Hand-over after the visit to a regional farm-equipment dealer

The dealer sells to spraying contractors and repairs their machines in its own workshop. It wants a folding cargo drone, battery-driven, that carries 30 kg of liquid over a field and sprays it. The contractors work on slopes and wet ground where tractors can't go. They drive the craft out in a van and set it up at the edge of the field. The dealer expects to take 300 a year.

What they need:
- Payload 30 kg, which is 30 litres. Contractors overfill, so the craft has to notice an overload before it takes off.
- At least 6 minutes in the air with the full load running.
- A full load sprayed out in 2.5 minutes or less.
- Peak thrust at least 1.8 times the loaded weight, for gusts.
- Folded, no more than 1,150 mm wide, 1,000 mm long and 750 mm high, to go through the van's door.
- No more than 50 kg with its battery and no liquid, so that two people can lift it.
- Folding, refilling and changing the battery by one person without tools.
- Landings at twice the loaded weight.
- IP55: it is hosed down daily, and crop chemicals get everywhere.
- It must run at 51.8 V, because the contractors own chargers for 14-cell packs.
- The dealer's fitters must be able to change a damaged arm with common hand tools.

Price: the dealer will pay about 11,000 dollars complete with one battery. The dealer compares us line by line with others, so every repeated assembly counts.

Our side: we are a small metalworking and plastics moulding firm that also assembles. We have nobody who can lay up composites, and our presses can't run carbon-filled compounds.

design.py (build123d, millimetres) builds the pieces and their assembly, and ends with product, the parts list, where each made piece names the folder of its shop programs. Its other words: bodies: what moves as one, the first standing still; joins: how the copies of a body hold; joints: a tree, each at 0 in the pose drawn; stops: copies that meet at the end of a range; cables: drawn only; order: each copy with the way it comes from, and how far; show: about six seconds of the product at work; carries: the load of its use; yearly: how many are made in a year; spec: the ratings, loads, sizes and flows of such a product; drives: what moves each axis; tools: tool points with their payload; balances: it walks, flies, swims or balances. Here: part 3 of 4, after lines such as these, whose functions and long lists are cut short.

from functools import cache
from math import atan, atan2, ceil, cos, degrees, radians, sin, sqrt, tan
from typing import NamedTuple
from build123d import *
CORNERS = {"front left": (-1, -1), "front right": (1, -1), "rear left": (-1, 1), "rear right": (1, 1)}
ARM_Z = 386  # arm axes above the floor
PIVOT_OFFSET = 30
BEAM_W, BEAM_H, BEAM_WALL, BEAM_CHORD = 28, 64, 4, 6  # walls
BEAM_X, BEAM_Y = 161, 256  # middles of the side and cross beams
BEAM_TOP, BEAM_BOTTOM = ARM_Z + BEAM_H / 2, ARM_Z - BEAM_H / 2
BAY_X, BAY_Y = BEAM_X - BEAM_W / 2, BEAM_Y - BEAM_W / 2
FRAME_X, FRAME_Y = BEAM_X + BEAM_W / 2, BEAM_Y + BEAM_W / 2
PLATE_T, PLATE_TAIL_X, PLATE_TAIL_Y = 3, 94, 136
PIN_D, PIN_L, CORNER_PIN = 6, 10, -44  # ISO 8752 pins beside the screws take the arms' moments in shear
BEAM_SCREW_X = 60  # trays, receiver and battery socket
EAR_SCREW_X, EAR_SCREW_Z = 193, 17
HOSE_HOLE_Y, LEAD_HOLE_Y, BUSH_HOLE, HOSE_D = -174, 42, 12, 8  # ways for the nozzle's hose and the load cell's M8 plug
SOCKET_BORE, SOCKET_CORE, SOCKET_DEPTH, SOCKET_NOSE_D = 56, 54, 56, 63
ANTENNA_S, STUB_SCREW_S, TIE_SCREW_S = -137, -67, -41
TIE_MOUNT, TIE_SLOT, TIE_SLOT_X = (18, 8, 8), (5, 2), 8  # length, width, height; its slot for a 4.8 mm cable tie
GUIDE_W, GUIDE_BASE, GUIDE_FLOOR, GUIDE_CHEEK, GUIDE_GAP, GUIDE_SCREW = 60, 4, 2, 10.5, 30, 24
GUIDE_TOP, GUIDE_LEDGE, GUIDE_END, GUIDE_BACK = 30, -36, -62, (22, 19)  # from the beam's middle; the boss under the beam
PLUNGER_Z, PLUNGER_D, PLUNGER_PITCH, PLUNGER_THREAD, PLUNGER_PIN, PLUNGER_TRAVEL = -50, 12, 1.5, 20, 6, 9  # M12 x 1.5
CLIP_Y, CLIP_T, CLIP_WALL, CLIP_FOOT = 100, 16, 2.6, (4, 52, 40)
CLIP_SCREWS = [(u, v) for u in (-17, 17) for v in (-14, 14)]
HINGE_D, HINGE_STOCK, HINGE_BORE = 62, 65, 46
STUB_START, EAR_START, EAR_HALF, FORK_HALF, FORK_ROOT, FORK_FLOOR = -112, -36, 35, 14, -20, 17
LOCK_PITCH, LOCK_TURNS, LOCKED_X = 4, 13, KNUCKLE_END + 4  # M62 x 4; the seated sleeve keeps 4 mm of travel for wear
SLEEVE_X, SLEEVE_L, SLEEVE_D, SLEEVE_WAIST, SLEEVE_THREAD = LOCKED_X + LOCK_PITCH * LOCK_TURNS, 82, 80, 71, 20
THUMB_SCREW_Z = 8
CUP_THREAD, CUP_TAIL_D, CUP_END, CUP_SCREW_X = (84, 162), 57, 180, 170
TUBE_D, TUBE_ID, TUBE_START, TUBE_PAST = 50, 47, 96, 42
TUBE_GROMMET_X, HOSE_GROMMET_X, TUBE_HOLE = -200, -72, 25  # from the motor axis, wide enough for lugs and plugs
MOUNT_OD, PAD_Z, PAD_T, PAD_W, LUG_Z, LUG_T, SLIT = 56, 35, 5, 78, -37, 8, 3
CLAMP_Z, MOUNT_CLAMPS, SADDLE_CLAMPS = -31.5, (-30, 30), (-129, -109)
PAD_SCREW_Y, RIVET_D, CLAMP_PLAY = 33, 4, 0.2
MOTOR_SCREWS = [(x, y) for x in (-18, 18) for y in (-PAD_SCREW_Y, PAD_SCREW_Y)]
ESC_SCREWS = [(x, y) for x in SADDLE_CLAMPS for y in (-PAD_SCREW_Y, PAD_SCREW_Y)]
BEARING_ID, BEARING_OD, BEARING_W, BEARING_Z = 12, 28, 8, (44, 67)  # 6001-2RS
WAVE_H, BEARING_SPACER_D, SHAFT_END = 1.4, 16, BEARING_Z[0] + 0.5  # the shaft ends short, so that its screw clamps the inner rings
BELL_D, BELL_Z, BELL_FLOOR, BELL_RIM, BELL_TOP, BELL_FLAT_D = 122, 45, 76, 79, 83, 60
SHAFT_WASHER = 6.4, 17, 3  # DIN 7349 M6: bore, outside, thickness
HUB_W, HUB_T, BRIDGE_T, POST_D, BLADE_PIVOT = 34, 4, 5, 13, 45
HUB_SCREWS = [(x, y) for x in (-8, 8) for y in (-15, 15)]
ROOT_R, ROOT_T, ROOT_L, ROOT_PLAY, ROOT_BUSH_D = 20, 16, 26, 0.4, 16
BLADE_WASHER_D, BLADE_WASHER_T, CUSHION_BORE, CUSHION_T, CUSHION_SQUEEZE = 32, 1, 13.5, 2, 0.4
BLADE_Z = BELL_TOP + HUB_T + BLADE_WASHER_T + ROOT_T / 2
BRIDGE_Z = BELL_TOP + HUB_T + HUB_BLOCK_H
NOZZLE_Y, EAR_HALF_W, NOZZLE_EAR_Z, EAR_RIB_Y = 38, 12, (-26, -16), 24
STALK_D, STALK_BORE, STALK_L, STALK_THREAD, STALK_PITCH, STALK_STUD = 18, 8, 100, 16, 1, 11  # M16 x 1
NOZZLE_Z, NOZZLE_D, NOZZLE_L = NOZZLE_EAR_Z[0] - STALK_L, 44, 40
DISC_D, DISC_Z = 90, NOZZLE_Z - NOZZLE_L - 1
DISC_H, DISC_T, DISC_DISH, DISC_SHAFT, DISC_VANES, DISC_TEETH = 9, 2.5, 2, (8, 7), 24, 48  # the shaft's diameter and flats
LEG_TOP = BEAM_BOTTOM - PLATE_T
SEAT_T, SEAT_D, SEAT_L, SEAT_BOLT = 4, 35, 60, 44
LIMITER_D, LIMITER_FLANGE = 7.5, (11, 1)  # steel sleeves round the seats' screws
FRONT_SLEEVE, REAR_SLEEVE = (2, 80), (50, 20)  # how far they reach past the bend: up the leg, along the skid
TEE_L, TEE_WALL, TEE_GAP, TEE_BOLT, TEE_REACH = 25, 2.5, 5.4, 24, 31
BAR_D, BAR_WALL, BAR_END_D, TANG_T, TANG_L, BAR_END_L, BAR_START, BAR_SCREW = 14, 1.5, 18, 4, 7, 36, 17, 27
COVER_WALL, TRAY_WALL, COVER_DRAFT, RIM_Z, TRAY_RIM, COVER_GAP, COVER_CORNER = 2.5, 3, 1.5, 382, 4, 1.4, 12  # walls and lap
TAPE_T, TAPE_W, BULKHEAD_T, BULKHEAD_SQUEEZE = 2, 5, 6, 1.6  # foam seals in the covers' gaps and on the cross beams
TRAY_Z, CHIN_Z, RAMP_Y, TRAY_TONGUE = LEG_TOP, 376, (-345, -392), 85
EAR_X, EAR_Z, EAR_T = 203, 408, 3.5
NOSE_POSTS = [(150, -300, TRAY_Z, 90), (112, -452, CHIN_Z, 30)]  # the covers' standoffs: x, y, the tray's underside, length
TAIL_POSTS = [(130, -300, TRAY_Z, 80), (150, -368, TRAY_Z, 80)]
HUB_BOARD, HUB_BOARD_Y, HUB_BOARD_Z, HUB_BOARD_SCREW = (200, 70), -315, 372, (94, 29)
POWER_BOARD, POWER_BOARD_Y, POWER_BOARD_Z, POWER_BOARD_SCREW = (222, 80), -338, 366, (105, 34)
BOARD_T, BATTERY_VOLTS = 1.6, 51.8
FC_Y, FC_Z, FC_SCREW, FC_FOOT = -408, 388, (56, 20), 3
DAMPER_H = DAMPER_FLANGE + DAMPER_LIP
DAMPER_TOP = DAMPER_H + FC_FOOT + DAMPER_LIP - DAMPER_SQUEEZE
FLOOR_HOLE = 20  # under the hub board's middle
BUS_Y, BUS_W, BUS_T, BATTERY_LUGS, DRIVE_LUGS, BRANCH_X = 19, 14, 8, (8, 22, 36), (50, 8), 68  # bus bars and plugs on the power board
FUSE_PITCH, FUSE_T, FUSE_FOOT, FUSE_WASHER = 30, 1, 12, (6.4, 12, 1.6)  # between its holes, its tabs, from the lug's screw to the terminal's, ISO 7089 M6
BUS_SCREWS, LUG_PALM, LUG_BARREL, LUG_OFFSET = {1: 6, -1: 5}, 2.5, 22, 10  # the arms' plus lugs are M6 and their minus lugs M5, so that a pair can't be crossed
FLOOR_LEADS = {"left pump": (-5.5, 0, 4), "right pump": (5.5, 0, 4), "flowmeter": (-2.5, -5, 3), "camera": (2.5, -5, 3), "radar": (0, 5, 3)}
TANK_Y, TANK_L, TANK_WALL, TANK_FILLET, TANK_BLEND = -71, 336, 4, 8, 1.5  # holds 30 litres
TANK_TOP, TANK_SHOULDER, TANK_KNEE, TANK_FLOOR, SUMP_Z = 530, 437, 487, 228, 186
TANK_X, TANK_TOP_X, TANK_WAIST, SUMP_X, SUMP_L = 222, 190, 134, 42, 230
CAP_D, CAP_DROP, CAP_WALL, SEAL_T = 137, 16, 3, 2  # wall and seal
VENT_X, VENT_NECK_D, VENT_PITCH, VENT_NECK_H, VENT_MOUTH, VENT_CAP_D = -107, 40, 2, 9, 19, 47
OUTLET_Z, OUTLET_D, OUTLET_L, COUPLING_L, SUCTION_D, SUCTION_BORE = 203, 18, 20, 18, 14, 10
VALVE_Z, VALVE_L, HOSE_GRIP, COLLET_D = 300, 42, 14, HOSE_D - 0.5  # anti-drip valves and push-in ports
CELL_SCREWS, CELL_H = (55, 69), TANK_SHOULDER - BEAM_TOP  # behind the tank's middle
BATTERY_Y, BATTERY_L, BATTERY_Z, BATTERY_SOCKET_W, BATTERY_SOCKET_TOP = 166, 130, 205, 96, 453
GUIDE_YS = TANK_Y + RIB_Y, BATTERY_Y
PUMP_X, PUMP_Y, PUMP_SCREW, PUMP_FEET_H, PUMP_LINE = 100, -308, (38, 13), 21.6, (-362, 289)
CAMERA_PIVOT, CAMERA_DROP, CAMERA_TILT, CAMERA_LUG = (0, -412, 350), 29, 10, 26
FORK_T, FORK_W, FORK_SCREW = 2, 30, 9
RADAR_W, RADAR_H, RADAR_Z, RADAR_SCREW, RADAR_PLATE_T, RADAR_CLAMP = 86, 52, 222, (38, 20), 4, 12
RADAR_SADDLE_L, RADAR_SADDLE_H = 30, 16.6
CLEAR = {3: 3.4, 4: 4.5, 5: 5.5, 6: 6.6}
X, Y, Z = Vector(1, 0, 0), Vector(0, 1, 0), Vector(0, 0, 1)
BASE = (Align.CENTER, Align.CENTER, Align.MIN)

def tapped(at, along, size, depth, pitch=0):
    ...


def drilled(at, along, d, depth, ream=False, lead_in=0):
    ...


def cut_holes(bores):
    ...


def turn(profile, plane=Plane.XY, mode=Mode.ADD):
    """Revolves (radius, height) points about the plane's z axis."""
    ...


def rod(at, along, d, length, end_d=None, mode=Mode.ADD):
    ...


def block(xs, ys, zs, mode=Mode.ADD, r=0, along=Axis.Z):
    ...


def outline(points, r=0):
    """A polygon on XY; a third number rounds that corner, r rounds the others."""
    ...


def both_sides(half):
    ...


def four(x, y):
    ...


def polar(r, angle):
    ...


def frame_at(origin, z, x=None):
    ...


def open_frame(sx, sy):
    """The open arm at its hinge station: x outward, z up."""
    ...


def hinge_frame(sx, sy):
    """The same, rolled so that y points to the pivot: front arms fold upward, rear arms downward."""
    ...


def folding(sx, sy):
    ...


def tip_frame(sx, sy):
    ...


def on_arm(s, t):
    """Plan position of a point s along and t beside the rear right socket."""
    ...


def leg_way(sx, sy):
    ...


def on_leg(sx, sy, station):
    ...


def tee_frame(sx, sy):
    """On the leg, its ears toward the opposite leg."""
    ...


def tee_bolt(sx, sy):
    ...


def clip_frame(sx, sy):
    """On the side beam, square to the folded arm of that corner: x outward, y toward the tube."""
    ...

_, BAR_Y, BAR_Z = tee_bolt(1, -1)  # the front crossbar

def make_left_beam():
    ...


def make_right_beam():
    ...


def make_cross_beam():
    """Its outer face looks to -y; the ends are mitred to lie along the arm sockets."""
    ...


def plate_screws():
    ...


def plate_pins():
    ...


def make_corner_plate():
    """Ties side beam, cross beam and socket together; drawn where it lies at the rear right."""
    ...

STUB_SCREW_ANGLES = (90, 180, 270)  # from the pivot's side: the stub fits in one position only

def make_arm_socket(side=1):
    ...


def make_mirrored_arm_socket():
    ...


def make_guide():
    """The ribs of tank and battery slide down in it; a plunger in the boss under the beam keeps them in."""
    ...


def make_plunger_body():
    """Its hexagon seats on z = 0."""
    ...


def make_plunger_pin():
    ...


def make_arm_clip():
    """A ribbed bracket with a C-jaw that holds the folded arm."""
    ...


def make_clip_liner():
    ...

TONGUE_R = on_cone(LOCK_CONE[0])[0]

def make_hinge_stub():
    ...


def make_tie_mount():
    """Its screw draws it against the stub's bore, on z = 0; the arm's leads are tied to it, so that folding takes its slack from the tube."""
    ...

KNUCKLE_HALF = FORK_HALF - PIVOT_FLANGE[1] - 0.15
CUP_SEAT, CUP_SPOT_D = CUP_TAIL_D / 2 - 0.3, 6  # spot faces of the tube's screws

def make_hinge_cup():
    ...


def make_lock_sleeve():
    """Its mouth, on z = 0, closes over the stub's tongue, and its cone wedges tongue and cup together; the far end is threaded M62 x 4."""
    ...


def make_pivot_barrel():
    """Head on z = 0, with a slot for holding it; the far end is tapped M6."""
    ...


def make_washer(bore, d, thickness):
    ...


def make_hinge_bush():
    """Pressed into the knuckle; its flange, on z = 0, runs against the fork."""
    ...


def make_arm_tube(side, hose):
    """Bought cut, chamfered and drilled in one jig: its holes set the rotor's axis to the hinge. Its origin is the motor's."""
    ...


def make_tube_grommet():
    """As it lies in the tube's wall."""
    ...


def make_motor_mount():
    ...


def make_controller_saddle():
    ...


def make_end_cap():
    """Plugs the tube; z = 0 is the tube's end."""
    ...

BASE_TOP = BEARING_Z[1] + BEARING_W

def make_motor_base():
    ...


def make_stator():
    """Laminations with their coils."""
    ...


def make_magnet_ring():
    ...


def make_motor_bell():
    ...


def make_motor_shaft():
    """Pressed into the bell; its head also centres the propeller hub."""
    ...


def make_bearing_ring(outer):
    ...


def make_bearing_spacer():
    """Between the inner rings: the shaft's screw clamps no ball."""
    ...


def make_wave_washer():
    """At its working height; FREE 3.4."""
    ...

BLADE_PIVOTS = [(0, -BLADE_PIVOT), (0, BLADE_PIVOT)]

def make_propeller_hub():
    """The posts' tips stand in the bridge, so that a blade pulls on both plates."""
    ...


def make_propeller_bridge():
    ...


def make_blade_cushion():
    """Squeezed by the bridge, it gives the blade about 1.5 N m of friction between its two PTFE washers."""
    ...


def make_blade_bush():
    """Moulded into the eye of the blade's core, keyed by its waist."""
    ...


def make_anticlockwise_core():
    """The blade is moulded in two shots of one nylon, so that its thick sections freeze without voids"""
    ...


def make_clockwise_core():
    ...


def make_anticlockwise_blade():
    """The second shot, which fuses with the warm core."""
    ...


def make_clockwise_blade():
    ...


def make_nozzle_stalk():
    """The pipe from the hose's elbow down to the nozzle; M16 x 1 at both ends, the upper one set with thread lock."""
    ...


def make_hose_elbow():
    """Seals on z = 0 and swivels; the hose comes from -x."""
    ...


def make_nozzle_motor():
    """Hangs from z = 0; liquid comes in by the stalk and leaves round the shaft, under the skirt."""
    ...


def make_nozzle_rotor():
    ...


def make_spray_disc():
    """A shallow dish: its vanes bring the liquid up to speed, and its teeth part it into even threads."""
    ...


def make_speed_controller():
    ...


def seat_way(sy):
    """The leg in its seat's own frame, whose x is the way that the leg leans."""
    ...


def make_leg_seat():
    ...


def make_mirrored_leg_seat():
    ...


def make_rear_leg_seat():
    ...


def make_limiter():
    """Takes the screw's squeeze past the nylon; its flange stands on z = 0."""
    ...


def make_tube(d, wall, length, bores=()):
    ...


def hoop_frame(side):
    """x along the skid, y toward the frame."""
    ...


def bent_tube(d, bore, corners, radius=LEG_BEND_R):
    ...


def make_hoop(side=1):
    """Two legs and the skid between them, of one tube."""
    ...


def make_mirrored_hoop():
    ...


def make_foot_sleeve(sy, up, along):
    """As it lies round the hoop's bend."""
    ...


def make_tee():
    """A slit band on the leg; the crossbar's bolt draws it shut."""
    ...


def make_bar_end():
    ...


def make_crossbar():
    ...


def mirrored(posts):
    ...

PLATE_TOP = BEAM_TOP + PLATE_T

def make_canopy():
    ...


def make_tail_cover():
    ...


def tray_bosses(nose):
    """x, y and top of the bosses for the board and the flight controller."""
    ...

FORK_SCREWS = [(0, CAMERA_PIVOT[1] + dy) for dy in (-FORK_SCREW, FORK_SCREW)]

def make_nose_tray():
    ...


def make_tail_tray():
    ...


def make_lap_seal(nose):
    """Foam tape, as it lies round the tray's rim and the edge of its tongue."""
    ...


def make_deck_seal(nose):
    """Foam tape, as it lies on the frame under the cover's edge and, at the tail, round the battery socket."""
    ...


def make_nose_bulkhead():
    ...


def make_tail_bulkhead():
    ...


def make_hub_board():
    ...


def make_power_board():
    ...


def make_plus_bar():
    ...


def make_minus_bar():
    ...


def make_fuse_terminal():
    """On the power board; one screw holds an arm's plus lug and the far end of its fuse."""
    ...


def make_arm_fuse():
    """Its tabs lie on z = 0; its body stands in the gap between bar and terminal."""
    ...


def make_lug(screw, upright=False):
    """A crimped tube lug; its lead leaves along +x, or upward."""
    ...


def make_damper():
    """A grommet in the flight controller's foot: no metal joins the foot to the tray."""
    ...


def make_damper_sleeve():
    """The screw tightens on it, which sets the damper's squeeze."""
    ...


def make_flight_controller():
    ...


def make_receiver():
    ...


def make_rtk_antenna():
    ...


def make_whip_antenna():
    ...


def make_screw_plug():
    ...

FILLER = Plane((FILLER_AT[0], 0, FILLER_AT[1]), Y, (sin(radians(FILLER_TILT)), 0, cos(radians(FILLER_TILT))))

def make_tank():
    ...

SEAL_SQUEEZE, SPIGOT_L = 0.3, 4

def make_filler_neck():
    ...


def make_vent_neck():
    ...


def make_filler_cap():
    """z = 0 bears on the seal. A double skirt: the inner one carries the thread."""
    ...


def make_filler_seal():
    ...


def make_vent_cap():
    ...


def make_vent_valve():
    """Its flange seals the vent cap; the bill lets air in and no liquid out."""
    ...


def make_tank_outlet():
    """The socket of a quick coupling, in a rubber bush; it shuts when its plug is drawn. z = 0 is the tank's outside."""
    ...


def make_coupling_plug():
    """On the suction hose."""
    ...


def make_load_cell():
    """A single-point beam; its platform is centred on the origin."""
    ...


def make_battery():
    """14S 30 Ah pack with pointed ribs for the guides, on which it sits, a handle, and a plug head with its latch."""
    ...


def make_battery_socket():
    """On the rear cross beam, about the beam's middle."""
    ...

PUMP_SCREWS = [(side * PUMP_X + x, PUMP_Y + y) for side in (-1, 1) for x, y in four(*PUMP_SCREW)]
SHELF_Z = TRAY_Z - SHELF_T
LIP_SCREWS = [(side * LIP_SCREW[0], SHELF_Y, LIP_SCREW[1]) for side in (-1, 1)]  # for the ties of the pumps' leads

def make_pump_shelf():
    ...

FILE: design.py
def make_pump():
    """Hangs from z = 0 on its feet; the head, with a hose tail on either side, looks to -y."""
    line_y, line_z = PUMP_LINE[0] - PUMP_Y, PUMP_LINE[1] - SHELF_Z
    axis = -46
    with BuildPart() as pump:
        block((-46, 46), (-22, 22), (-PUMP_FEET_H, -PUMP_FEET_H + 6), r=8)
        for x, y in four(*PUMP_SCREW):
            rod((x, y, 0), -Z, 16, PUMP_FEET_H - 6)
        rod((0, 40, axis), -Y, 56, 76)
        block((-26, 26), (-44, -35), (axis - 22, axis + 11), r=3, along=Axis.Y)
        block((-20.5, 20.5), (line_y - 12, -43), (line_z - 14, line_z + 14), r=4, along=Axis.Y)
        rod((0, line_y - 11, line_z + 2), -Y, 8, 3)
        for side in (-1, 1):
            block((side * 27, side * 37), (-6, 6), (axis - 4, -PUMP_FEET_H), r=2)
            rod((side * 20, line_y, line_z), side * X, 10, 21)
            rod((side * 41, line_y, line_z), -side * X, COLLET_D, 18, mode=Mode.SUBTRACT)
        cut_holes([drilled((x, y, 0), -Z, CLEAR[3], PUMP_FEET_H) for x, y in four(*PUMP_SCREW)])
    return pump.part


def make_flowmeter():
    """A tee that feeds both pumps; the inlet looks back to the tank."""
    with BuildPart() as meter:
        rod((-25, 0, 0), X, 18, 50)
        rod((-41, 0, 0), X, 10, 82)
        rod((0, 0, 0), Y, SUCTION_BORE + 2, 26)
        rod((0, 0, 0), Z, 17, 14)
        rod((-41, 0, 0), X, 7.5, 82, mode=Mode.SUBTRACT)
        rod((0, 0, 0), Y, SUCTION_BORE, 26, mode=Mode.SUBTRACT)
    return meter.part


def make_inlet_hose():
    return make_tube(16, 3.2, PUMP_X - 20.5 - 25)


def make_outlet_hose(side):
    """From the pump, round the leg, to the valve under the side beam."""
    y, z = PUMP_LINE
    run = [(PUMP_X + 26, y, z), (PUMP_X + 68, y, z), (BEAM_X - 5, -290, z - 6), (BEAM_X, HOSE_HOLE_Y, VALVE_Z - 27), (BEAM_X, HOSE_HOLE_Y, VALVE_Z + HOSE_GRIP)]
    return bent_tube(HOSE_D, HOSE_D - 2, [(side * x, y, z) for x, y, z in run], 3 * HOSE_D)


def make_drip_valve():
    """Opens at 0.2 bar, six times the tank's head over the nozzles; a collet at each end takes a hose."""
    end = [(HOSE_D / 2 - 1, HOSE_GRIP), (COLLET_D / 2, HOSE_GRIP), (COLLET_D / 2, 0), (6.5, 0), (6.5, 3), (7.5, 4)]
    with BuildPart() as valve:
        turn([*end, *[(r, VALVE_L - z) for r, z in end[::-1]]])
    return valve.part


def make_rubber_bush(bore, length):
    r = BUSH_HOLE / 2
    with BuildPart() as bush:
        turn([(bore / 2, 1.5), (r + 2, 1.5), (r + 2, 0), (r + 0.1, 0), (r + 0.1, -length), (bore / 2, -length)])
    return bush.part


FORK_DROP = CHIN_Z - CAMERA_PIVOT[2]
FORK_CHEEK = [(FORK_W / 2, -10, 0), (7, 4 - FORK_DROP, 0), (7, -7 - FORK_DROP, 5)]  # half width, height, corner radius


def make_camera_fork():
    """z = 0 lies against the tray."""
    inner, tip = CAMERA_LUG / 2, -FORK_CHEEK[-1][1]
    section = both_sides([(inner + FORK_T, 0, 2 * FORK_T), (inner + FORK_T, -tip), (inner, -tip), (inner, -FORK_T, FORK_T)])
    with BuildPart() as fork:
        extrude(Plane.XZ * outline(section), FORK_W / 2, both=True)
        extrude(Plane.YZ * outline(both_sides([(FORK_W / 2, 1), *FORK_CHEEK])), FORK_W, both=True, mode=Mode.INTERSECT)
        rod((-FORK_W, 0, -FORK_DROP), X, CLEAR[4], 2 * FORK_W, mode=Mode.SUBTRACT)
        for dy in (-FORK_SCREW, FORK_SCREW):
            rod((0, dy, 0), -Z, CLEAR[3], FORK_T, mode=Mode.SUBTRACT)
    return fork.part


CAMERA_WINDOWS = [(-35, 19, -19), (35, 19, -19), (0, 17, -27)]  # x, diameter, face


def make_camera():
    """The pod, about its pivot."""
    with BuildPart() as camera:
        with BuildSketch(Plane.XZ.offset(-16)), Locations((0, -CAMERA_DROP)):
            SlotOverall(104, 35)
        extrude(amount=35)
        fillet(camera.edges().filter_by(Plane.XZ), 3)
        extrude(Plane.XZ * outline(both_sides([(22, -CAMERA_DROP - 20), (32, -CAMERA_DROP - 16), (32, 16 - CAMERA_DROP), (20, 21 - CAMERA_DROP)])), 14, both=True)
        rod((0, -18, -CAMERA_DROP), -Y, 22, 9)
        rod((-CAMERA_LUG / 2, 0, 0), X, 14, CAMERA_LUG)
        block((-CAMERA_LUG / 2, CAMERA_LUG / 2), (-7, 7), (-10, 0))
        rod((-CAMERA_LUG, 0, 0), X, 4.2, 2 * CAMERA_LUG, mode=Mode.SUBTRACT)
        for x, d, face in CAMERA_WINDOWS:
            rod((x, face, -CAMERA_DROP), Y, d, 2, mode=Mode.SUBTRACT)
    return camera.part


def make_camera_window(d):
    with BuildPart() as window:
        Cylinder(d / 2, 2, align=BASE)
    return window.part


RADAR_BAR = BAR_Z - RADAR_Z  # the crossbar, above the radar's middle


def radar_plate_holes():
    return [tapped((x, z, RADAR_PLATE_T), -Z, 3, RADAR_PLATE_T + 1) for x, z in four(*RADAR_SCREW)] + \
        [tapped((0, RADAR_BAR + dz, RADAR_PLATE_T), -Z, 3, RADAR_PLATE_T + 1) for dz in (-RADAR_CLAMP, RADAR_CLAMP)]


def make_radar_plate():
    top = RADAR_BAR + RADAR_CLAMP + 5
    with BuildPart() as plate:
        extrude(outline(both_sides([(RADAR_W / 2, -RADAR_H / 2), (RADAR_W / 2, top)]), 3), RADAR_PLATE_T)
        cut_holes(radar_plate_holes())
    return plate.part


def saddle_section():
    """Presses the crossbar against the radar plate, which lies on x = 0."""
    with BuildSketch() as section:
        add(outline([(1, -RADAR_CLAMP - 5), (RADAR_SADDLE_H, -RADAR_CLAMP - 5), (RADAR_SADDLE_H, RADAR_CLAMP + 5), (1, RADAR_CLAMP + 5)], 1))
        SlotCenterToCenter(BAR_D, BAR_D, mode=Mode.SUBTRACT)
    return section.sketch


def radar_saddle_holes():
    return [drilled((RADAR_SADDLE_H, side * RADAR_CLAMP, 0), -X, CLEAR[3], RADAR_SADDLE_H) for side in (-1, 1)]


def make_radar_saddle():
    with BuildPart() as saddle:
        extrude(saddle_section(), RADAR_SADDLE_L / 2, both=True)
        cut_holes(radar_saddle_holes())
    return saddle.part


def make_radar():
    with BuildPart() as radar:
        block((-RADAR_W / 2, RADAR_W / 2), (-RADAR_H / 2, RADAR_H / 2), (0, 7), r=3)
        block((-33, 33), (-RADAR_H / 2 + 0.5, RADAR_H / 2 - 0.5), (7, 20), r=2)
        chamfer(radar.faces().sort_by(Axis.Z)[-1].edges(), 1)
        rod((RADAR_W / 2 - 1, -10, 5), X, 9, 9)  # cable gland
        cut_holes([drilled((x, y, 7), -Z, CLEAR[3], 7) for x, y in four(*RADAR_SCREW)])
        for x, y in four(RADAR_SCREW[0], 7):
            rod((x, y, 7), -Z, 3.5, 2, mode=Mode.SUBTRACT)
    return radar.part


# ---- Standard parts
def hexagon(across, z, height, mode=Mode.ADD):
    extrude(Pos(0, 0, z) * outline([polar(across / sqrt(3), a) for a in range(0, 360, 60)]), height, mode=mode)


def shank(d, length):
    return [(0, -length), (0.38 * d, -length), (d / 2, 0.12 * d - length), (d / 2, 0)]


@cache
def make_cap_screw(d, length):
    head, key = {3: (5.5, 2.5), 4: (7, 3), 5: (8.5, 4), 6: (10, 5)}[d]
    with BuildPart() as screw:
        turn([*shank(d, length), (head / 2, 0), (head / 2, 0.9 * d), (0.45 * head, d), (0, d)])
        hexagon(key, d, -0.55 * d, Mode.SUBTRACT)
    return screw.part


@cache
def make_button_screw(d, length):
    head, key = {3: (5.7, 2), 4: (7.6, 2.5), 5: (9.5, 3), 6: (10.5, 4)}[d]
    high = 0.55 * d
    with BuildPart() as screw:
        turn([*shank(d, length), (head / 2, 0), (head / 2, 0.15 * high), (0.44 * head, 0.48 * high), (0.34 * head, 0.8 * high), (0.23 * head, high), (0, high)])
        hexagon(key, high, -0.7 * high, Mode.SUBTRACT)
    return screw.part


@cache
def make_tapping_screw(length):
    with BuildPart() as screw:
        turn([(0, -length), (0.3, -length), (1.45, 2.3 - length), (1.45, 0), (2.75, 0), (2.75, 1.4), (1.8, 2.4), (0, 2.4)])
        with Locations((0, 0, 2.4)):
            for angle in (0, 90):
                Box(3, 0.7, 2.6, rotation=(0, 0, angle), mode=Mode.SUBTRACT)
    return screw.part


@cache
def make_locknut(d):
    across, high, top = {3: (5.5, 2.4, 4), 4: (7, 3.2, 5)}[d]
    with BuildPart() as nut:
        hexagon(across, 0, high)
        rod((0, 0, high), Z, 0.94 * across, top - high, 0.8 * across)
        rod((0, 0, 0), Z, d, top, mode=Mode.SUBTRACT)
    return nut.part


def make_thumb_screw():
    with BuildPart() as screw:
        turn([*shank(4, 10), (8, 0), (8, 3), (7.5, 3.5), (0, 3.5)])
    return screw.part


def make_spring_pin():
    """As driven in, flush with z = 0."""
    r = PIN_D / 2
    with BuildPart() as pin:
        turn([(r - 1.2, 0), (r - 0.3, 0), (r, -1.2), (r, 1.2 - PIN_L), (r - 0.3, -PIN_L), (r - 1.2, -PIN_L)])
        block((-0.35, 0.35), (-PIN_D, 0), (-PIN_L, 0), Mode.SUBTRACT)
    return pin.part


def make_rivet():
    """As set through mount and tube."""
    r, grip = RIVET_D / 2, (MOUNT_OD - TUBE_ID) / 2 + 0.1
    with BuildPart() as rivet:
        turn([(0, 0.8), (1.1, 0.8), (1.1, 1.7), (3, 1.3), (4.2, 0.6), (4.2, 0), (r, 0), (r, -grip), (2.9, -grip - 0.2), (2.9, -grip - 1.2), (r, -grip - 2.5), (0, -grip - 2.5)])
    return rivet.part


def make_insert():
    with BuildPart() as insert:
        turn([(2, 0), (2.5, 0), (2.5, -8), (2, -8)])
    return insert.part


def make_standoff(length):
    """Stands on z = 0, its stud upward."""
    with BuildPart() as standoff:
        hexagon(7, 0, length)
        rod((0, 0, length), Z, 4, 6)
        rod((0, 0, 0), Z, 4, 8, mode=Mode.SUBTRACT)
    return standoff.part


def make_floor_grommet():
    """For a 3 mm panel, which lies under z = 0."""
    r, lip = FLOOR_HOLE / 2, FLOOR_HOLE / 2 + 1.5
    with BuildPart() as grommet:
        turn([(0, 2), (lip, 2), (lip, 0), (r, 0), (r, -TRAY_WALL), (lip, -TRAY_WALL), (r, -TRAY_WALL - 2), (0, -TRAY_WALL - 2)])
        for x, y, d in FLOOR_LEADS.values():
            rod((x, y, 2), -Z, d, TRAY_WALL + 4, mode=Mode.SUBTRACT)
    return grommet.part


# ---- Where every copy stands
ARMS = list(CORNERS.values())
FLIP, ENDS = Rot(180, 0, 0), [Rot(0, 0, 0), Rot(0, 0, 180)]  # nose, tail
HINGES = [hinge_frame(*c) for c in ARMS]
CUPS = [folding(*c) * hinge_frame(*c) for c in ARMS]
TIPS = [tip_frame(*c) for c in ARMS]
SOCKETS = [open_frame(sx, sy) * Rot(180 * (sx * sy < 0), 0, 0) for sx, sy in ARMS]
UPS = [1 if hinge.z_axis.direction.Z * sy < 0 else -1 for hinge, (_, sy) in zip(HINGES, ARMS)]  # barrels go in from above in front, from below at the rear
HANDS = [-sx * sy for sx, sy in ARMS]  # 1: anticlockwise
SLEEVES = [cup * frame_at((SLEEVE_X, 0, 0), X, -Y) for cup in CUPS]
TIES = [hinge * frame_at((TIE_SCREW_S, 0, 0), -sx * sy * Z, X) for hinge, (sx, sy) in zip(HINGES, ARMS)]
CLIPS = [clip_frame(*c) for c in ARMS]
SEATS = [frame_at(on_leg(sx, sy, 0), Z, (leg_way(sx, sy).X, leg_way(sx, sy).Y, 0)) for sx, sy in ARMS]
HOOPS = [hoop_frame(side) for side in (-1, 1)]
TEES = [tee_frame(*c) for c in ARMS]
BAR_ENDS = [frame_at(tee_bolt(sx, sy), -sx * X, tee_frame(sx, sy).y_axis.direction.cross(-sx * X)) for sx, sy in ARMS]
GUIDES = [Pos(side * BAY_X, y, ARM_Z) * Rot(0, 0, side * 90) for y in GUIDE_YS for side in (-1, 1)]
CELLS = [Pos(side * BEAM_X, TANK_Y, BEAM_TOP) for side in (-1, 1)]
MOUNTS = [tip * Rot(0, 0, 180 * (sx > 0)) for tip, (sx, _) in zip(TIPS, ARMS)]
NOZZLES = [tip * Pos(0, -sx * NOZZLE_Y, 0) for tip, (sx, _) in zip(TIPS, ARMS[:2])]  # front arms only
BLADES = [[tip * Pos(x, y, BLADE_Z) * Rot(0, 0, 180) for x, y in BLADE_PIVOTS] for tip in TIPS]
TANK = Pos(0, TANK_Y, 0)
CAMERA = Pos(*CAMERA_PIVOT) * Rot(CAMERA_TILT, 0, 0)
RADAR = frame_at((0, BAR_Y - BAR_D / 2, RADAR_Z), -Y, X)
RADAR_SADDLE = RADAR * frame_at((0, RADAR_BAR, 0), X, -Z)
ANTENNA_X, ANTENNA_Y = on_arm(ANTENNA_S, 0)
POSTS = [(end * Pos(x, y, z + TRAY_WALL), length) for end, posts in zip(ENDS, (NOSE_POSTS, TAIL_POSTS)) for x, y, z, length in mirrored(posts)]
LEG_BOLTS = [seat * Pos(seat_way(sy) * SEAT_BOLT) for seat, (_, sy) in zip(SEATS, ARMS)]
BUS_BARS = {pole: Pos(0, pole * BUS_Y - POWER_BOARD_Y, POWER_BOARD_Z + BOARD_T) for pole in (1, -1)}
BATTERY_ENDS = [bar * Pos(pole * x, 0, BUS_T) * Rot(0, 0, pole * 90) for pole, bar in BUS_BARS.items() for x in BATTERY_LUGS]
DRIVE_ENDS = {pole: [bar * frame_at((sx * DRIVE_LUGS[0], -sy * DRIVE_LUGS[1], BUS_T), Z, sx * X) for sx, sy in ARMS] for pole, bar in BUS_BARS.items()}
FUSE_ENDS = DRIVE_ENDS[1]  # on the plus bar; the plus lugs lie beyond the fuses
DRIVE_ENDS[1] = [end * Pos(FUSE_PITCH, 0, FUSE_T) for end in FUSE_ENDS]
DAMPERS = [Pos(*boss) for boss in tray_bosses(True)[6:]]


def on(frames, spots, out=Z):
    """Copies at these spots of each frame, their z axis along out."""
    return [frame * frame_at(spot, out) for frame in frames for spot in spots]


def level(spots, z):
    return [(x, y, z) for x, y in spots]


def corners(spots, z, out):
    return [frame_at((sx * x, sy * y, z), out) for sx, sy in ARMS for x, y in spots]


def plate_frame(sx, sy, z):
    return frame_at((0, 0, z + PLATE_T * (sx * sy < 0)), sx * sy * Z, sx * X)


HERE = [Location()]
PLACES = {
    "Left beam": [Pos(-BEAM_X, 0, ARM_Z)],

    "Right beam": [Pos(BEAM_X, 0, ARM_Z)],
    "Cross beam": [end * Pos(0, -BEAM_Y, ARM_Z) for end in ENDS],
    "Corner plate": [plate_frame(*c, z) for z in (BEAM_TOP, LEG_TOP) for c in ARMS],
    "Plate pin": corners(plate_pins(), PLATE_TOP, Z) + corners(plate_pins(), LEG_TOP, -Z),
    "Plate screw": corners(plate_screws(), PLATE_TOP, Z) + corners(plate_screws()[4:], LEG_TOP, -Z),
    "Arm socket": SOCKETS[1::2],
    "Mirrored arm socket": SOCKETS[::2],
    "Hinge stub": HINGES,
    "Stub screw": [hinge * Rot(angle, 0, 0) * frame_at((STUB_SCREW_S, SOCKET_NOSE_D / 2, 0), Y) for hinge in HINGES for angle in STUB_SCREW_ANGLES],
    "Tie mount": [tie * Pos(0, 0, HINGE_BORE / 2) for tie in TIES],
    "Tie screw": [tie * Pos(0, 0, TONGUE_R) for tie in TIES],
    "Hinge bush": [cup * frame_at((0, PIVOT_OFFSET, up * KNUCKLE_HALF), up * Z) for cup in CUPS for up in (-1, 1)],
    "Pivot barrel": [hinge * frame_at((0, PIVOT_OFFSET, up * EAR_HALF), up * Z) for hinge, up in zip(HINGES, UPS)],
    "Pivot screw": [hinge * frame_at((0, PIVOT_OFFSET, -up * EAR_HALF), -up * Z) for hinge, up in zip(HINGES, UPS)],
    "Hinge cup": CUPS,
    "Lock sleeve": SLEEVES,
    "Thumb screw": on(SLEEVES, [(TONGUE_R + 10.5, 0, THUMB_SCREW_Z)], X),
    "Left front tube": TIPS[:1],
    "Right front tube": TIPS[1:2],
    "Left rear tube": TIPS[2:3],
    "Right rear tube": TIPS[3:],
    "Tube screw": [cup * frame_at((CUP_SCREW_X, 0, up * CUP_SEAT), up * Z) for cup in CUPS for up in (-1, 1)],
    "Tube grommet": [tip * Pos(TUBE_GROMMET_X, 0, 0) for tip in TIPS],
    "Hose grommet": [tip * frame_at((HOSE_GROMMET_X, 0, 0), side * Y, X) for tip, side in zip(TIPS, (1, -1))],
    "Controller saddle": TIPS,
    "Motor mount": MOUNTS,
    "Collar screw": on(MOUNTS, [(x, SLIT / 2 + LUG_T, CLAMP_Z) for x in MOUNT_CLAMPS], Y),
    "Mount rivet": [tip * frame_at(side * Y * MOUNT_OD / 2, side * Y) for tip in TIPS for side in (-1, 1)],
    "Saddle screw": on(TIPS, [(x, SLIT / 2 + LUG_T, CLAMP_Z) for x in SADDLE_CLAMPS], Y),
    "Speed controller": TIPS,
    "Pad screw": on(TIPS, level(ESC_SCREWS + MOTOR_SCREWS, PAD_Z - PAD_T), -Z),
    "End cap": [tip * frame_at((TUBE_PAST, 0, 0), X, Z) for tip in TIPS],
    "Motor base": TIPS,
    "Stator": TIPS,
    "Bearing outer ring": on(TIPS, [(0, 0, z) for z in BEARING_Z]),
    "Bearing inner ring": on(TIPS, [(0, 0, z) for z in BEARING_Z]),
    "Bearing spacer": on(TIPS, [(0, 0, BEARING_Z[0] + BEARING_W)]),
    "Wave washer": on(TIPS, [(0, 0, BEARING_Z[1] - WAVE_H)]),
    "Motor bell": TIPS,
    "Magnet ring": TIPS,
    "Motor shaft": TIPS,
    "Shaft shim": on(TIPS, [(0, 0, BASE_TOP)]),
    "Shaft washer": on(TIPS, [(0, 0, BEARING_Z[0])], -Z),
    "Shaft screw": on(TIPS, [(0, 0, BEARING_Z[0] - SHAFT_WASHER[2])], -Z),
    "Propeller hub": [tip * Pos(0, 0, BELL_TOP) for tip in TIPS],
    "Blade washer": on(TIPS, [(x, y, z) for z in (BELL_TOP + HUB_T, BLADE_Z + ROOT_T / 2) for x, y in BLADE_PIVOTS]),
    "Blade cushion": on(TIPS, level(BLADE_PIVOTS, BLADE_Z + ROOT_T / 2 + BLADE_WASHER_T)),
    "Anticlockwise blade": [blade for pair, hand in zip(BLADES, HANDS) if hand > 0 for blade in pair],
    "Clockwise blade": [blade for pair, hand in zip(BLADES, HANDS) if hand < 0 for blade in pair],
    "Anticlockwise core": [blade for pair, hand in zip(BLADES, HANDS) if hand > 0 for blade in pair],
    "Clockwise core": [blade for pair, hand in zip(BLADES, HANDS) if hand < 0 for blade in pair],
    "Blade bush": [blade * Pos(0, 0, -ROOT_T / 2) for pair in BLADES for blade in pair],
    "Propeller bridge": [tip * Pos(0, 0, BRIDGE_Z) for tip in TIPS],
    "Hub screw": on(TIPS, level(HUB_SCREWS, BRIDGE_Z + BRIDGE_T)),
    "Post washer": on(TIPS, level(BLADE_PIVOTS, BRIDGE_Z + BRIDGE_T)),
    "Blade screw": on(TIPS, level(BLADE_PIVOTS, BRIDGE_Z + BRIDGE_T + 1)),
    "Nozzle stalk": on(NOZZLES, [(0, 0, NOZZLE_Z)]),
    "Hose elbow": on(NOZZLES, [(0, 0, NOZZLE_Z + STALK_L + STALK_STUD)]),
    "Stalk seal": on(NOZZLES, [(0, 0, NOZZLE_Z - STALK_STUD - SEAL_T + SEAL_SQUEEZE)]),
    "Nozzle motor": on(NOZZLES, [(0, 0, NOZZLE_Z)]),
    "Nozzle rotor": on(NOZZLES, [(0, 0, NOZZLE_Z)]),
    "Spray disc": on(NOZZLES, [(0, 0, DISC_Z)]),
    "Disc washer": on(NOZZLES, [(0, 0, DISC_Z - DISC_H)], -Z),
    "Disc screw": on(NOZZLES, [(0, 0, DISC_Z - DISC_H - 1)], -Z),
    "Arm clip": CLIPS,
    "Clip liner": CLIPS,
    "Clip screw": on(CLIPS, [(CLIP_FOOT[0] - 0.11, u, v) for u, v in CLIP_SCREWS], X),
    "Leg seat": SEATS[:1],
    "Mirrored leg seat": SEATS[1:2],
    "Rear leg seat": SEATS[2:],
    "Limiter": corners(plate_screws()[:4], LEG_TOP - SEAT_T, -Z),
    "Seat screw": corners(plate_screws()[:4], LEG_TOP - SEAT_T - LIMITER_FLANGE[1], -Z),
    "Hoop": HOOPS[1:],
    "Mirrored hoop": HOOPS[:1],
    "Leg bolt": on(LEG_BOLTS, [Y * (SEAT_D / 2 - 0.08)], Y),
    "Leg nut": on(LEG_BOLTS, [-Y * (SEAT_D / 2 - 0.08)], -Y),
    "Front sleeve": HOOPS,
    "Rear sleeve": HOOPS,
    "Tee": TEES,
    "Tee bolt": on(TEES, [(TEE_BOLT, TEE_GAP / 2 + TEE_WALL, 0)], Y),
    "Tee nut": on(TEES, [(TEE_BOLT, -TEE_GAP / 2 - TEE_WALL, 0)], -Y),
    "Bar end": BAR_ENDS,
    "Bar bolt": on(BAR_ENDS, [(0, BAR_END_D / 2, BAR_SCREW)], Y),
    "Bar nut": on(BAR_ENDS, [(0, -BAR_END_D / 2, BAR_SCREW)], -Y),
    "Crossbar": [end * Pos(0, 0, BAR_START) for end in BAR_ENDS[::2]],
    "Guide": GUIDES,
    "Guide screw": on(GUIDES, [(side * GUIDE_SCREW, GUIDE_BASE, 0) for side in (-1, 1)], Y),
    "Plunger body": on(GUIDES, [(0, -GUIDE_BACK[1], PLUNGER_Z)], -Y),
    "Plunger pin": on(GUIDES, [(0, -GUIDE_BACK[1], PLUNGER_Z)], -Y),
    "Load cell": CELLS,
    "Cell screw": on(CELLS, [(0, y, CELL_H - 5) for y in CELL_SCREWS]),
    "Tank": [TANK],
    "Filler neck": [TANK * Location(FILLER)],
    "Vent neck": [TANK * Pos(VENT_X, 0, TANK_TOP + VENT_NECK_H)],
    "Filler seal": [TANK * Location(FILLER)],
    "Filler cap": [TANK * Location(FILLER) * Pos(0, 0, SEAL_T - SEAL_SQUEEZE)],
    "Vent valve": [TANK * Pos(VENT_X, 0, TANK_TOP + VENT_NECK_H)],
    "Vent cap": [TANK * Pos(VENT_X, 0, TANK_TOP + VENT_NECK_H + SEAL_T - SEAL_SQUEEZE)],
    "Tank outlet": on([TANK], [(0, -SUMP_L / 2, OUTLET_Z)], -Y),
    "Coupling plug": on([TANK], [(0, -SUMP_L / 2, OUTLET_Z)], -Y),
    "Battery": [Pos(0, BATTERY_Y, 0)],
    "Battery socket": [Pos(0, BEAM_Y, BEAM_TOP)],
    "Receiver": [Pos(0, -BEAM_Y, BEAM_TOP)],
    "Deck screw": on(ENDS, [(side * BEAM_SCREW_X, -BEAM_Y, BEAM_TOP + 4) for side in (-1, 1)]),
    "Nose tray": ENDS[:1],
    "Tail tray": ENDS[1:],
    "Ear screw": on(ENDS, [(x, -FRAME_Y - EAR_T + 0.2, ARM_Z + z) for x, z in four(EAR_SCREW_X, EAR_SCREW_Z)], -Y),
    "Shelf screw": on(HERE, [(side * BEAM_SCREW_X, -BEAM_Y, SHELF_Z) for side in (-1, 1)], -Z),
    "Tray screw": on(HERE, [(side * BEAM_SCREW_X, BEAM_Y, TRAY_Z) for side in (-1, 1)], -Z),
    "Canopy": ENDS[:1],
    "Tail cover": ENDS[1:],
    "Canopy seal": ENDS[:1],
    "Tail seal": ENDS[1:],
    "Nose lap seal": ENDS[:1],
    "Tail lap seal": ENDS[1:],
    "Nose bulkhead": [frame_at((0, -FRAME_Y, ARM_Z), -Y, X)],
    "Tail bulkhead": [frame_at((0, FRAME_Y + BULKHEAD_T, ARM_Z), -Y, X)],
    "Cover insert": [post * Pos(0, 0, length) * FLIP for post, length in POSTS],
    "Long standoff": [post for post, _ in POSTS[:2]],
    "Short standoff": [post for post, _ in POSTS[2:4]],
    "Tail standoff": [post for post, _ in POSTS[4:]],
    "Cover screw": [post * Pos(0, 0, -TRAY_WALL) * FLIP for post, _ in POSTS],
    "Hub board": [Pos(0, HUB_BOARD_Y, HUB_BOARD_Z)],
    "Power board": [Pos(0, -POWER_BOARD_Y, POWER_BOARD_Z)],
    "Plus bar": [BUS_BARS[1]],
    "Minus bar": [BUS_BARS[-1]],
    "Fuse terminal": [end * Pos(FUSE_PITCH, 0, -BUS_T) for end in FUSE_ENDS],
    "Arm fuse": [end * Pos(FUSE_PITCH / 2, 0, 0) for end in FUSE_ENDS],
    "Fuse washer": on(FUSE_ENDS, [(0, 0, FUSE_T)]),
    "Bus screw": on(BUS_BARS.values(), [(side * DRIVE_LUGS[0], 0, -BOARD_T) for side in (-1, 1)], -Z) + on(FUSE_ENDS, [(FUSE_PITCH + FUSE_FOOT, 0, -BUS_T - BOARD_T)], -Z),
    "Battery lug": BATTERY_ENDS,
    "Plus lug": DRIVE_ENDS[1],
    "Minus lug": DRIVE_ENDS[-1],
    "Lug screw": on(BATTERY_ENDS + DRIVE_ENDS[1], [(0, 0, LUG_PALM)]) + on(FUSE_ENDS, [(0, 0, FUSE_T + FUSE_WASHER[2])]),
    "Small lug screw": on(DRIVE_ENDS[-1], [(0, 0, LUG_PALM)]),
    "Board screw": [end * Pos(x, y, z + BOARD_T) for end, nose in zip(ENDS, (True, False)) for x, y, z in tray_bosses(nose)[:6]],
    "Damper": on(DAMPERS, [(0, 0, DAMPER_H)]),
    "Damper sleeve": DAMPERS,
    "Damper washer": on(DAMPERS, [(0, 0, DAMPER_TOP)]),
    "Flight controller": [Pos(0, FC_Y, FC_Z + DAMPER_H)],
    "Controller screw": on(DAMPERS, [(0, 0, DAMPER_TOP + 0.8)]),
    "Floor grommet": [Pos(0, HUB_BOARD_Y, TRAY_Z + TRAY_WALL)],
    "RTK antenna": on(HERE, [(side * ANTENNA_X, -ANTENNA_Y, PLATE_TOP) for side in (-1, 1)]),
    "Whip antenna": on(HERE, [(side * ANTENNA_X, -ANTENNA_Y, LEG_TOP) for side in (-1, 1)], -Z),
    "Blanking plug": [frame_at((side * ANTENNA_X, ANTENNA_Y, z), out) for z, out in ((PLATE_TOP, Z), (LEG_TOP, -Z)) for side in (-1, 1)],
    "Pump shelf": HERE,
    "Lip screw": on(HERE, LIP_SCREWS, -Y),
    "Pump": [Pos(side * PUMP_X, PUMP_Y, SHELF_Z) for side in (-1, 1)],
    "Pump screw": on(HERE, level(PUMP_SCREWS, SHELF_Z - PUMP_FEET_H), -Z),
    "Flowmeter": [Pos(0, *PUMP_LINE)],
    "Inlet hose": [frame_at((side * 25, *PUMP_LINE), side * X) for side in (-1, 1)],
    "Left outlet hose": HERE,
    "Right outlet hose": HERE,
    "Drip valve": [Pos(side * BEAM_X, HOSE_HOLE_Y, VALVE_Z) for side in (-1, 1)],
    "Hose bush": on(HERE, [(side * BEAM_X, HOSE_HOLE_Y, LEG_TOP) for side in (-1, 1)], -Z),
    "Lead bush": [Pos(side * BEAM_X, LEAD_HOLE_Y, BEAM_TOP) for side in (-1, 1)],
    "Camera fork": [Pos(0, CAMERA_PIVOT[1], CHIN_Z)],
    "Fork screw": on(HERE, level(FORK_SCREWS, CHIN_Z - FORK_T), -Z),
    "Camera": [CAMERA],
    "Lamp window": on([CAMERA], [(x, face + 2, -CAMERA_DROP) for x, _, face in CAMERA_WINDOWS[:2]], -Y),
    "Lens window": on([CAMERA], [(x, face + 2, -CAMERA_DROP) for x, _, face in CAMERA_WINDOWS[2:]], -Y),
    "Camera bolt": on([Pos(*CAMERA_PIVOT)], [(CAMERA_LUG / 2 + FORK_T, 0, 0)], X),
    "Camera nut": on([Pos(*CAMERA_PIVOT)], [(-CAMERA_LUG / 2 - FORK_T, 0, 0)], -X),
    "Radar plate": [RADAR],
    "Radar saddle": [RADAR_SADDLE],
    "Radar clamp screw": on([RADAR_SADDLE], [(RADAR_SADDLE_H, side * RADAR_CLAMP, 0) for side in (-1, 1)], X),
    "Radar": [RADAR * Pos(0, 0, RADAR_PLATE_T)],
    "Radar screw": on([RADAR], level(four(*RADAR_SCREW), RADAR_PLATE_T + 7)),
}


def copies(name, piece):
    return [place * piece for place in PLACES[name]]


if __name__ == "__main__":
    assembly = Compound(children=[
        *copies("Left beam", make_left_beam()),  # Left beam
        *copies("Right beam", make_right_beam()),  # Right beam
        *copies("Cross beam", make_cross_beam()),  # Cross beam
        *copies("Corner plate", make_corner_plate()),  # Corner plate
        *copies("Plate pin", make_spring_pin()),  # Plate pin
        *copies("Plate screw", make_button_screw(5, 10)),  # Plate screw
        *copies("Arm socket", make_arm_socket()),  # Arm socket
        *copies("Mirrored arm socket", make_mirrored_arm_socket()),  # Mirrored arm socket
        *copies("Hinge stub", make_hinge_stub()),  # Hinge stub
        *copies("Stub screw", make_button_screw(5, 8)),  # Stub screw
        *copies("Tie mount", make_tie_mount()),  # Tie mount
        *copies("Tie screw", make_button_screw(4, 16)),  # Tie screw
        *copies("Hinge bush", make_hinge_bush()),  # Hinge bush
        *copies("Pivot barrel", make_pivot_barrel()),  # Pivot barrel
        *copies("Pivot screw", make_button_screw(6, 12)),  # Pivot screw
        *copies("Hinge cup", make_hinge_cup()),  # Hinge cup
        *copies("Lock sleeve", make_lock_sleeve()),  # Lock sleeve
        *copies("Thumb screw", make_thumb_screw()),  # Thumb screw
        *copies("Left front tube", make_arm_tube(-1, True)),  # Left front tube
        *copies("Right front tube", make_arm_tube(1, True)),  # Right front tube
        *copies("Left rear tube", make_arm_tube(-1, False)),  # Left rear tube
        *copies("Right rear tube", make_arm_tube(1, False)),  # Right rear tube
        *copies("Tube screw", make_cap_screw(3, 5)),  # Tube screw
        *copies("Tube grommet", make_tube_grommet()),  # Tube grommet
        *copies("Hose grommet", make_tube_grommet()),  # Hose grommet
        *copies("Controller saddle", make_controller_saddle()),  # Controller saddle
        *copies("Motor mount", make_motor_mount()),  # Motor mount
        *copies("Collar screw", make_cap_screw(4, 20)),  # Collar screw
        *copies("Mount rivet", make_rivet()),  # Mount rivet
        *copies("Saddle screw", make_cap_screw(4, 20)),  # Saddle screw
        *copies("Speed controller", make_speed_controller()),  # Speed controller
        *copies("Pad screw", make_cap_screw(4, 12)),  # Pad screw
        *copies("End cap", make_end_cap()),  # End cap
        *copies("Motor base", make_motor_base()),  # Motor base
        *copies("Stator", make_stator()),  # Stator
        *copies("Bearing outer ring", make_bearing_ring(True)),  # Bearing outer ring
        *copies("Bearing inner ring", make_bearing_ring(False)),  # Bearing inner ring
        *copies("Bearing spacer", make_bearing_spacer()),  # Bearing spacer
        *copies("Wave washer", make_wave_washer()),  # Wave washer
        *copies("Motor bell", make_motor_bell()),  # Motor bell
        *copies("Magnet ring", make_magnet_ring()),  # Magnet ring
        *copies("Motor shaft", make_motor_shaft()),  # Motor shaft
        *copies("Shaft shim", make_washer(BEARING_ID + 0.1, 17, 1)),  # Shaft shim
        *copies("Shaft washer", make_washer(*SHAFT_WASHER)),  # Shaft washer
        *copies("Shaft screw", make_button_screw(6, 12)),  # Shaft screw
        *copies("Propeller hub", make_propeller_hub()),  # Propeller hub
        *copies("Blade washer", make_washer(POST_D + 0.1, BLADE_WASHER_D, BLADE_WASHER_T)),  # Blade washer
        *copies("Blade cushion", make_blade_cushion()),  # Blade cushion
        *copies("Anticlockwise blade", make_anticlockwise_blade()),  # Anticlockwise blade
        *copies("Clockwise blade", make_clockwise_blade()),  # Clockwise blade
        *copies("Anticlockwise core", make_anticlockwise_core()),  # Anticlockwise core
        *copies("Clockwise core", make_clockwise_core()),  # Clockwise core
        *copies("Blade bush", make_blade_bush()),  # Blade bush
        *copies("Propeller bridge", make_propeller_bridge()),  # Propeller bridge
        *copies("Hub screw", make_button_screw(4, 35)),  # Hub screw
        *copies("Post washer", make_washer(5.3, 15, 1)),  # Post washer
        *copies("Blade screw", make_button_screw(5, 12)),  # Blade screw
        *copies("Nozzle stalk", make_nozzle_stalk()),  # Nozzle stalk
        *copies("Hose elbow", make_hose_elbow()),  # Hose elbow
        *copies("Stalk seal", make_washer(STALK_BORE, 14, SEAL_T)),  # Stalk seal
        *copies("Nozzle motor", make_nozzle_motor()),  # Nozzle motor
        *copies("Nozzle rotor", make_nozzle_rotor()),  # Nozzle rotor
        *copies("Spray disc", make_spray_disc()),  # Spray disc
        *copies("Disc washer", make_washer(4.3, 12, 1)),  # Disc washer
        *copies("Disc screw", make_button_screw(4, 10)),  # Disc screw
        *copies("Arm clip", make_arm_clip()),  # Arm clip
        *copies("Clip liner", make_clip_liner()),  # Clip liner
        *copies("Clip screw", make_cap_screw(4, 8)),  # Clip screw
        *copies("Leg seat", make_leg_seat()),  # Leg seat
        *copies("Mirrored leg seat", make_mirrored_leg_seat()),  # Mirrored leg seat
        *copies("Rear leg seat", make_rear_leg_seat()),  # Rear leg seat
        *copies("Limiter", make_limiter()),  # Limiter
        *copies("Seat screw", make_cap_screw(5, 14)),  # Seat screw
        *copies("Hoop", make_hoop()),  # Hoop
        *copies("Mirrored hoop", make_mirrored_hoop()),  # Mirrored hoop
        *copies("Leg bolt", make_cap_screw(4, 40)),  # Leg bolt
        *copies("Leg nut", make_locknut(4)),  # Leg nut
        *copies("Front sleeve", make_foot_sleeve(-1, *FRONT_SLEEVE)),  # Front sleeve
        *copies("Rear sleeve", make_foot_sleeve(1, *REAR_SLEEVE)),  # Rear sleeve
        *copies("Tee", make_tee()),  # Tee
        *copies("Tee bolt", make_cap_screw(4, 16)),  # Tee bolt
        *copies("Tee nut", make_locknut(4)),  # Tee nut
        *copies("Bar end", make_bar_end()),  # Bar end
        *copies("Bar bolt", make_button_screw(3, 25)),  # Bar bolt
        *copies("Bar nut", make_locknut(3)),  # Bar nut
        *copies("Crossbar", make_crossbar()),  # Crossbar
        *copies("Guide", make_guide()),  # Guide
        *copies("Guide screw", make_button_screw(4, 8)),  # Guide screw
        *copies("Plunger body", make_plunger_body()),  # Plunger body
        *copies("Plunger pin", make_plunger_pin()),  # Plunger pin
        *copies("Load cell", make_load_cell()),  # Load cell
        *copies("Cell screw", make_button_screw(5, 20)),  # Cell screw
        *copies("Tank", make_tank()),  # Tank
        *copies("Filler neck", make_filler_neck()),  # Filler neck
        *copies("Vent neck", make_vent_neck()),  # Vent neck
        *copies("Filler seal", make_filler_seal()),  # Filler seal
        *copies("Filler cap", make_filler_cap()),  # Filler cap
        *copies("Vent valve", make_vent_valve()),  # Vent valve
        *copies("Vent cap", make_vent_cap()),  # Vent cap
        *copies("Tank outlet", make_tank_outlet()),  # Tank outlet
        *copies("Coupling plug", make_coupling_plug()),  # Coupling plug
        *copies("Battery", make_battery()),  # Battery
        *copies("Battery socket", make_battery_socket()),  # Battery socket
        *copies("Receiver", make_receiver()),  # Receiver
        *copies("Deck screw", make_cap_screw(4, 10)),  # Deck screw
        *copies("Nose tray", make_nose_tray()),  # Nose tray
        *copies("Tail tray", make_tail_tray()),  # Tail tray
        *copies("Ear screw", make_button_screw(4, 8)),  # Ear screw
        *copies("Shelf screw", make_button_screw(4, 12)),  # Shelf screw
        *copies("Tray screw", make_button_screw(4, 8)),  # Tray screw
        *copies("Canopy", make_canopy()),  # Canopy
        *copies("Tail cover", make_tail_cover()),  # Tail cover
        *copies("Canopy seal", make_deck_seal(True)),  # Canopy seal
        *copies("Tail seal", make_deck_seal(False)),  # Tail seal
        *copies("Nose lap seal", make_lap_seal(True)),  # Nose lap seal
        *copies("Tail lap seal", make_lap_seal(False)),  # Tail lap seal
        *copies("Nose bulkhead", make_nose_bulkhead()),  # Nose bulkhead
        *copies("Tail bulkhead", make_tail_bulkhead()),  # Tail bulkhead
        *copies("Cover insert", make_insert()),  # Cover insert
        *copies("Long standoff", make_standoff(90)),  # Long standoff
        *copies("Short standoff", make_standoff(30)),  # Short standoff
        *copies("Tail standoff", make_standoff(80)),  # Tail standoff
        *copies("Cover screw", make_button_screw(4, 8)),  # Cover screw
        *copies("Hub board", make_hub_board()),  # Hub board
        *copies("Power board", make_power_board()),  # Power board
        *copies("Plus bar", make_plus_bar()),  # Plus bar
        *copies("Minus bar", make_minus_bar()),  # Minus bar
        *copies("Fuse terminal", make_fuse_terminal()),  # Fuse terminal
        *copies("Arm fuse", make_arm_fuse()),  # Arm fuse
        *copies("Fuse washer", make_washer(*FUSE_WASHER)),  # Fuse washer
        *copies("Bus screw", make_button_screw(4, 8)),  # Bus screw
        *copies("Battery lug", make_lug(6, True)),  # Battery lug
        *copies("Plus lug", make_lug(BUS_SCREWS[1])),  # Plus lug
        *copies("Minus lug", make_lug(BUS_SCREWS[-1])),  # Minus lug
        *copies("Lug screw", make_cap_screw(6, 10)),  # Lug screw
        *copies("Small lug screw", make_cap_screw(5, 10)),  # Small lug screw
        *copies("Board screw", make_tapping_screw(9.5)),  # Board screw
        *copies("Damper", make_damper()),  # Damper
        *copies("Damper sleeve", make_damper_sleeve()),  # Damper sleeve
        *copies("Damper washer", make_washer(3.2, 9, 0.8)),  # Damper washer
        *copies("Flight controller", make_flight_controller()),  # Flight controller
        *copies("Controller screw", make_tapping_screw(19)),  # Controller screw
        *copies("Floor grommet", make_floor_grommet()),  # Floor grommet
        *copies("RTK antenna", make_rtk_antenna()),  # RTK antenna
        *copies("Whip antenna", make_whip_antenna()),  # Whip antenna
        *copies("Blanking plug", make_screw_plug()),  # Blanking plug
        *copies("Pump shelf", make_pump_shelf()),  # Pump shelf
        *copies("Lip screw", make_button_screw(3, 6)),  # Lip screw
        *copies("Pump", make_pump()),  # Pump
        *copies("Pump screw", make_cap_screw(3, 25)),  # Pump screw
        *copies("Flowmeter", make_flowmeter()),  # Flowmeter
        *copies("Inlet hose", make_inlet_hose()),  # Inlet hose
        *copies("Left outlet hose", make_outlet_hose(-1)),  # Left outlet hose
        *copies("Right outlet hose", make_outlet_hose(1)),  # Right outlet hose
        *copies("Drip valve", make_drip_valve()),  # Drip valve
        *copies("Hose bush", make_rubber_bush(HOSE_D, PLATE_T + BEAM_CHORD)),  # Hose bush
        *copies("Lead bush", make_rubber_bush(3, BEAM_CHORD)),  # Lead bush
        *copies("Camera fork", make_camera_fork()),  # Camera fork
        *copies("Fork screw", make_tapping_screw(9.5)),  # Fork screw
        *copies("Camera", make_camera()),  # Camera
        *copies("Lamp window", make_camera_window(CAMERA_WINDOWS[0][1])),  # Lamp window
        *copies("Lens window", make_camera_window(CAMERA_WINDOWS[2][1])),  # Lens window
        *copies("Camera bolt", make_cap_screw(4, 35)),  # Camera bolt
        *copies("Camera nut", make_locknut(4)),  # Camera nut
        *copies("Radar plate", make_radar_plate()),  # Radar plate
        *copies("Radar saddle", make_radar_saddle()),  # Radar saddle
        *copies("Radar clamp screw", make_cap_screw(3, 20)),  # Radar clamp screw
        *copies("Radar", make_radar()),  # Radar
        *copies("Radar screw", make_button_screw(3, 10)),  # Radar screw
    ])

# ---- The product
BLACK_ANODISED, BLACK_NYLON, YELLOW = "#242426 anodised aluminium", "#1e1e20 plastic", "#f6ea1e plastic"


def made(folder, material, finish, **more):
    return {"folder": folder, "material": material, "finish": finish, **more}


def bought(name, finish, material, grams, **more):
    return {"bought": name, "finish": finish, "material": material, "grams": grams, **more}


def xyz(vector):
    return [round(v, 4) for v in vector]


def thread(male, d, pitch, start, end):
    return {"male": male, "d": d, "pitch": pitch, "from": xyz(start), "to": xyz(end)}


def standoff_threads(length):
    return [thread(False, 4, 0.7, Z * 0, Z * 8), thread(True, 4, 0.7, Z * length, Z * (length + 6))]


PIECES = {
    "Left beam": made("left_beam", "aluminium 6063-T6", BLACK_ANODISED),
    "Right beam": made("right_beam", "aluminium 6063-T6", BLACK_ANODISED),
    "Cross beam": made("cross_beam", "aluminium 6063-T6", BLACK_ANODISED),
    "Corner plate": made("corner_plate", "aluminium 6061-T6", BLACK_ANODISED),
    "Plate pin": bought("slotted spring pin ISO 8752 6 x 10, heavy duty, stainless steel", "blackened stainless steel", "stainless steel", 1.3),
    "Plate screw": {"bought": "ISO7380 M5x10 A2 with locking patch", "finish": "stainless steel"},
    "Arm socket": made("arm_socket", "aluminium 6061-T6", BLACK_ANODISED),
    "Mirrored arm socket": made("mirrored_arm_socket", "aluminium 6061-T6", BLACK_ANODISED),
    "Hinge stub": made("hinge_stub", "aluminium 6061-T6", BLACK_ANODISED),
    "Stub screw": {"bought": "ISO7380 M5x8 A2 with locking patch", "finish": "stainless steel"},
    "Tie mount": bought("cable tie mount with M4 thread, 18 x 8 x 8, with a 4.8 mm tie, nylon", "black plastic", "PA6", 2, threads=[thread(False, 4, 0.7, Z * 0, Z * -TIE_MOUNT[2])]),
    "Tie screw": {"bought": "ISO7380 M4x16 A2 with locking patch", "finish": "stainless steel"},
    "Hinge bush": bought("flanged plain bush 8 x 10 x 10, flange 15, plastic", "dark grey plastic", "filled pa6 with solid lubricant", 0.55),
    "Pivot barrel": made("pivot_barrel", "stainless steel 303", "stainless steel"),
    "Pivot screw": {"bought": "ISO7380 M6x12 A2 with locking patch", "finish": "stainless steel"},
    "Hinge cup": made("hinge_cup", "aluminium 6061-T6", BLACK_ANODISED, threads=[thread(True, HINGE_D, LOCK_PITCH, X * CUP_THREAD[0], X * (CUP_THREAD[1] - 2.5))]),
    "Lock sleeve": made("lock_sleeve", "aluminium 6061-T6", BLACK_ANODISED, threads=[thread(False, HINGE_D, LOCK_PITCH, Z * (SLEEVE_L - SLEEVE_THREAD), Z * SLEEVE_L)]),
    "Thumb screw": bought("flat knurled thumb screw M4 x 10, head 16 x 3.5, with locking patch", "blackened stainless steel", "stainless steel", 6.5, threads=[thread(True, 4, 0.7, Z * 0, Z * -10)]),
    "Left front tube": bought("roll-wrapped carbon fibre tube 50 x 47 x 626, drilled for leads and a hose on the left", "#303032 plastic", "carbon fibre", 220),
    "Right front tube": bought("roll-wrapped carbon fibre tube 50 x 47 x 626, drilled for leads and a hose on the right", "#303032 plastic", "carbon fibre", 220),
    "Left rear tube": bought("roll-wrapped carbon fibre tube 50 x 47 x 626, drilled for leads, left hand", "#303032 plastic", "carbon fibre", 220),
    "Right rear tube": bought("roll-wrapped carbon fibre tube 50 x 47 x 626, drilled for leads, right hand", "#303032 plastic", "carbon fibre", 220),

    "Tube screw": {"bought": "ISO4762 M3x5 A2 with locking patch", "finish": "stainless steel"},
    "Tube grommet": bought("thin rubber grommet for a 25 mm hole, 25 x 22, 1.5 mm wall", "black rubber", "rubber", 1.5),
    "Hose grommet": bought("thin rubber grommet for a 25 mm hole, 25 x 22, 1.5 mm wall", "black rubber", "rubber", 1.5),
    "Controller saddle": made("controller_saddle", "aluminium 6061-T6", BLACK_ANODISED),
    "Motor mount": made("motor_mount", "aluminium 6061-T6", BLACK_ANODISED, threads=[thread(False, STALK_THREAD, STALK_PITCH, *[(0, NOZZLE_Y, z) for z in NOZZLE_EAR_Z])]),
    "Collar screw": {"bought": "ISO4762 M4x20 A2 with locking patch", "finish": "blackened stainless steel"},
    "Mount rivet": bought("blind rivet 4 x 10, dome, stainless steel, grip 4.5 to 6.5", "stainless steel", "stainless steel", 1.3, set=True),
    "Saddle screw": {"bought": "ISO4762 M4x20 A2 with locking patch", "finish": "blackened stainless steel"},
    "Speed controller": bought("field-oriented brushless speed controller 14S 61 V, 100 A continuous, 200 A peak, CAN, potted", BLACK_ANODISED, "aluminium", 260, threads=[thread(False, 4, 0.7, (x, y, PAD_Z), (x, y, PAD_Z + 9)) for x, y in ESC_SCREWS]),
    "Pad screw": {"bought": "ISO4762 M4x12 A2 with locking patch", "finish": "blackened stainless steel"},
    "End cap": made("end_cap", "PA6-GF30", BLACK_NYLON),
    "Motor base": made("motor_base", "aluminium 6061-T6", BLACK_ANODISED),
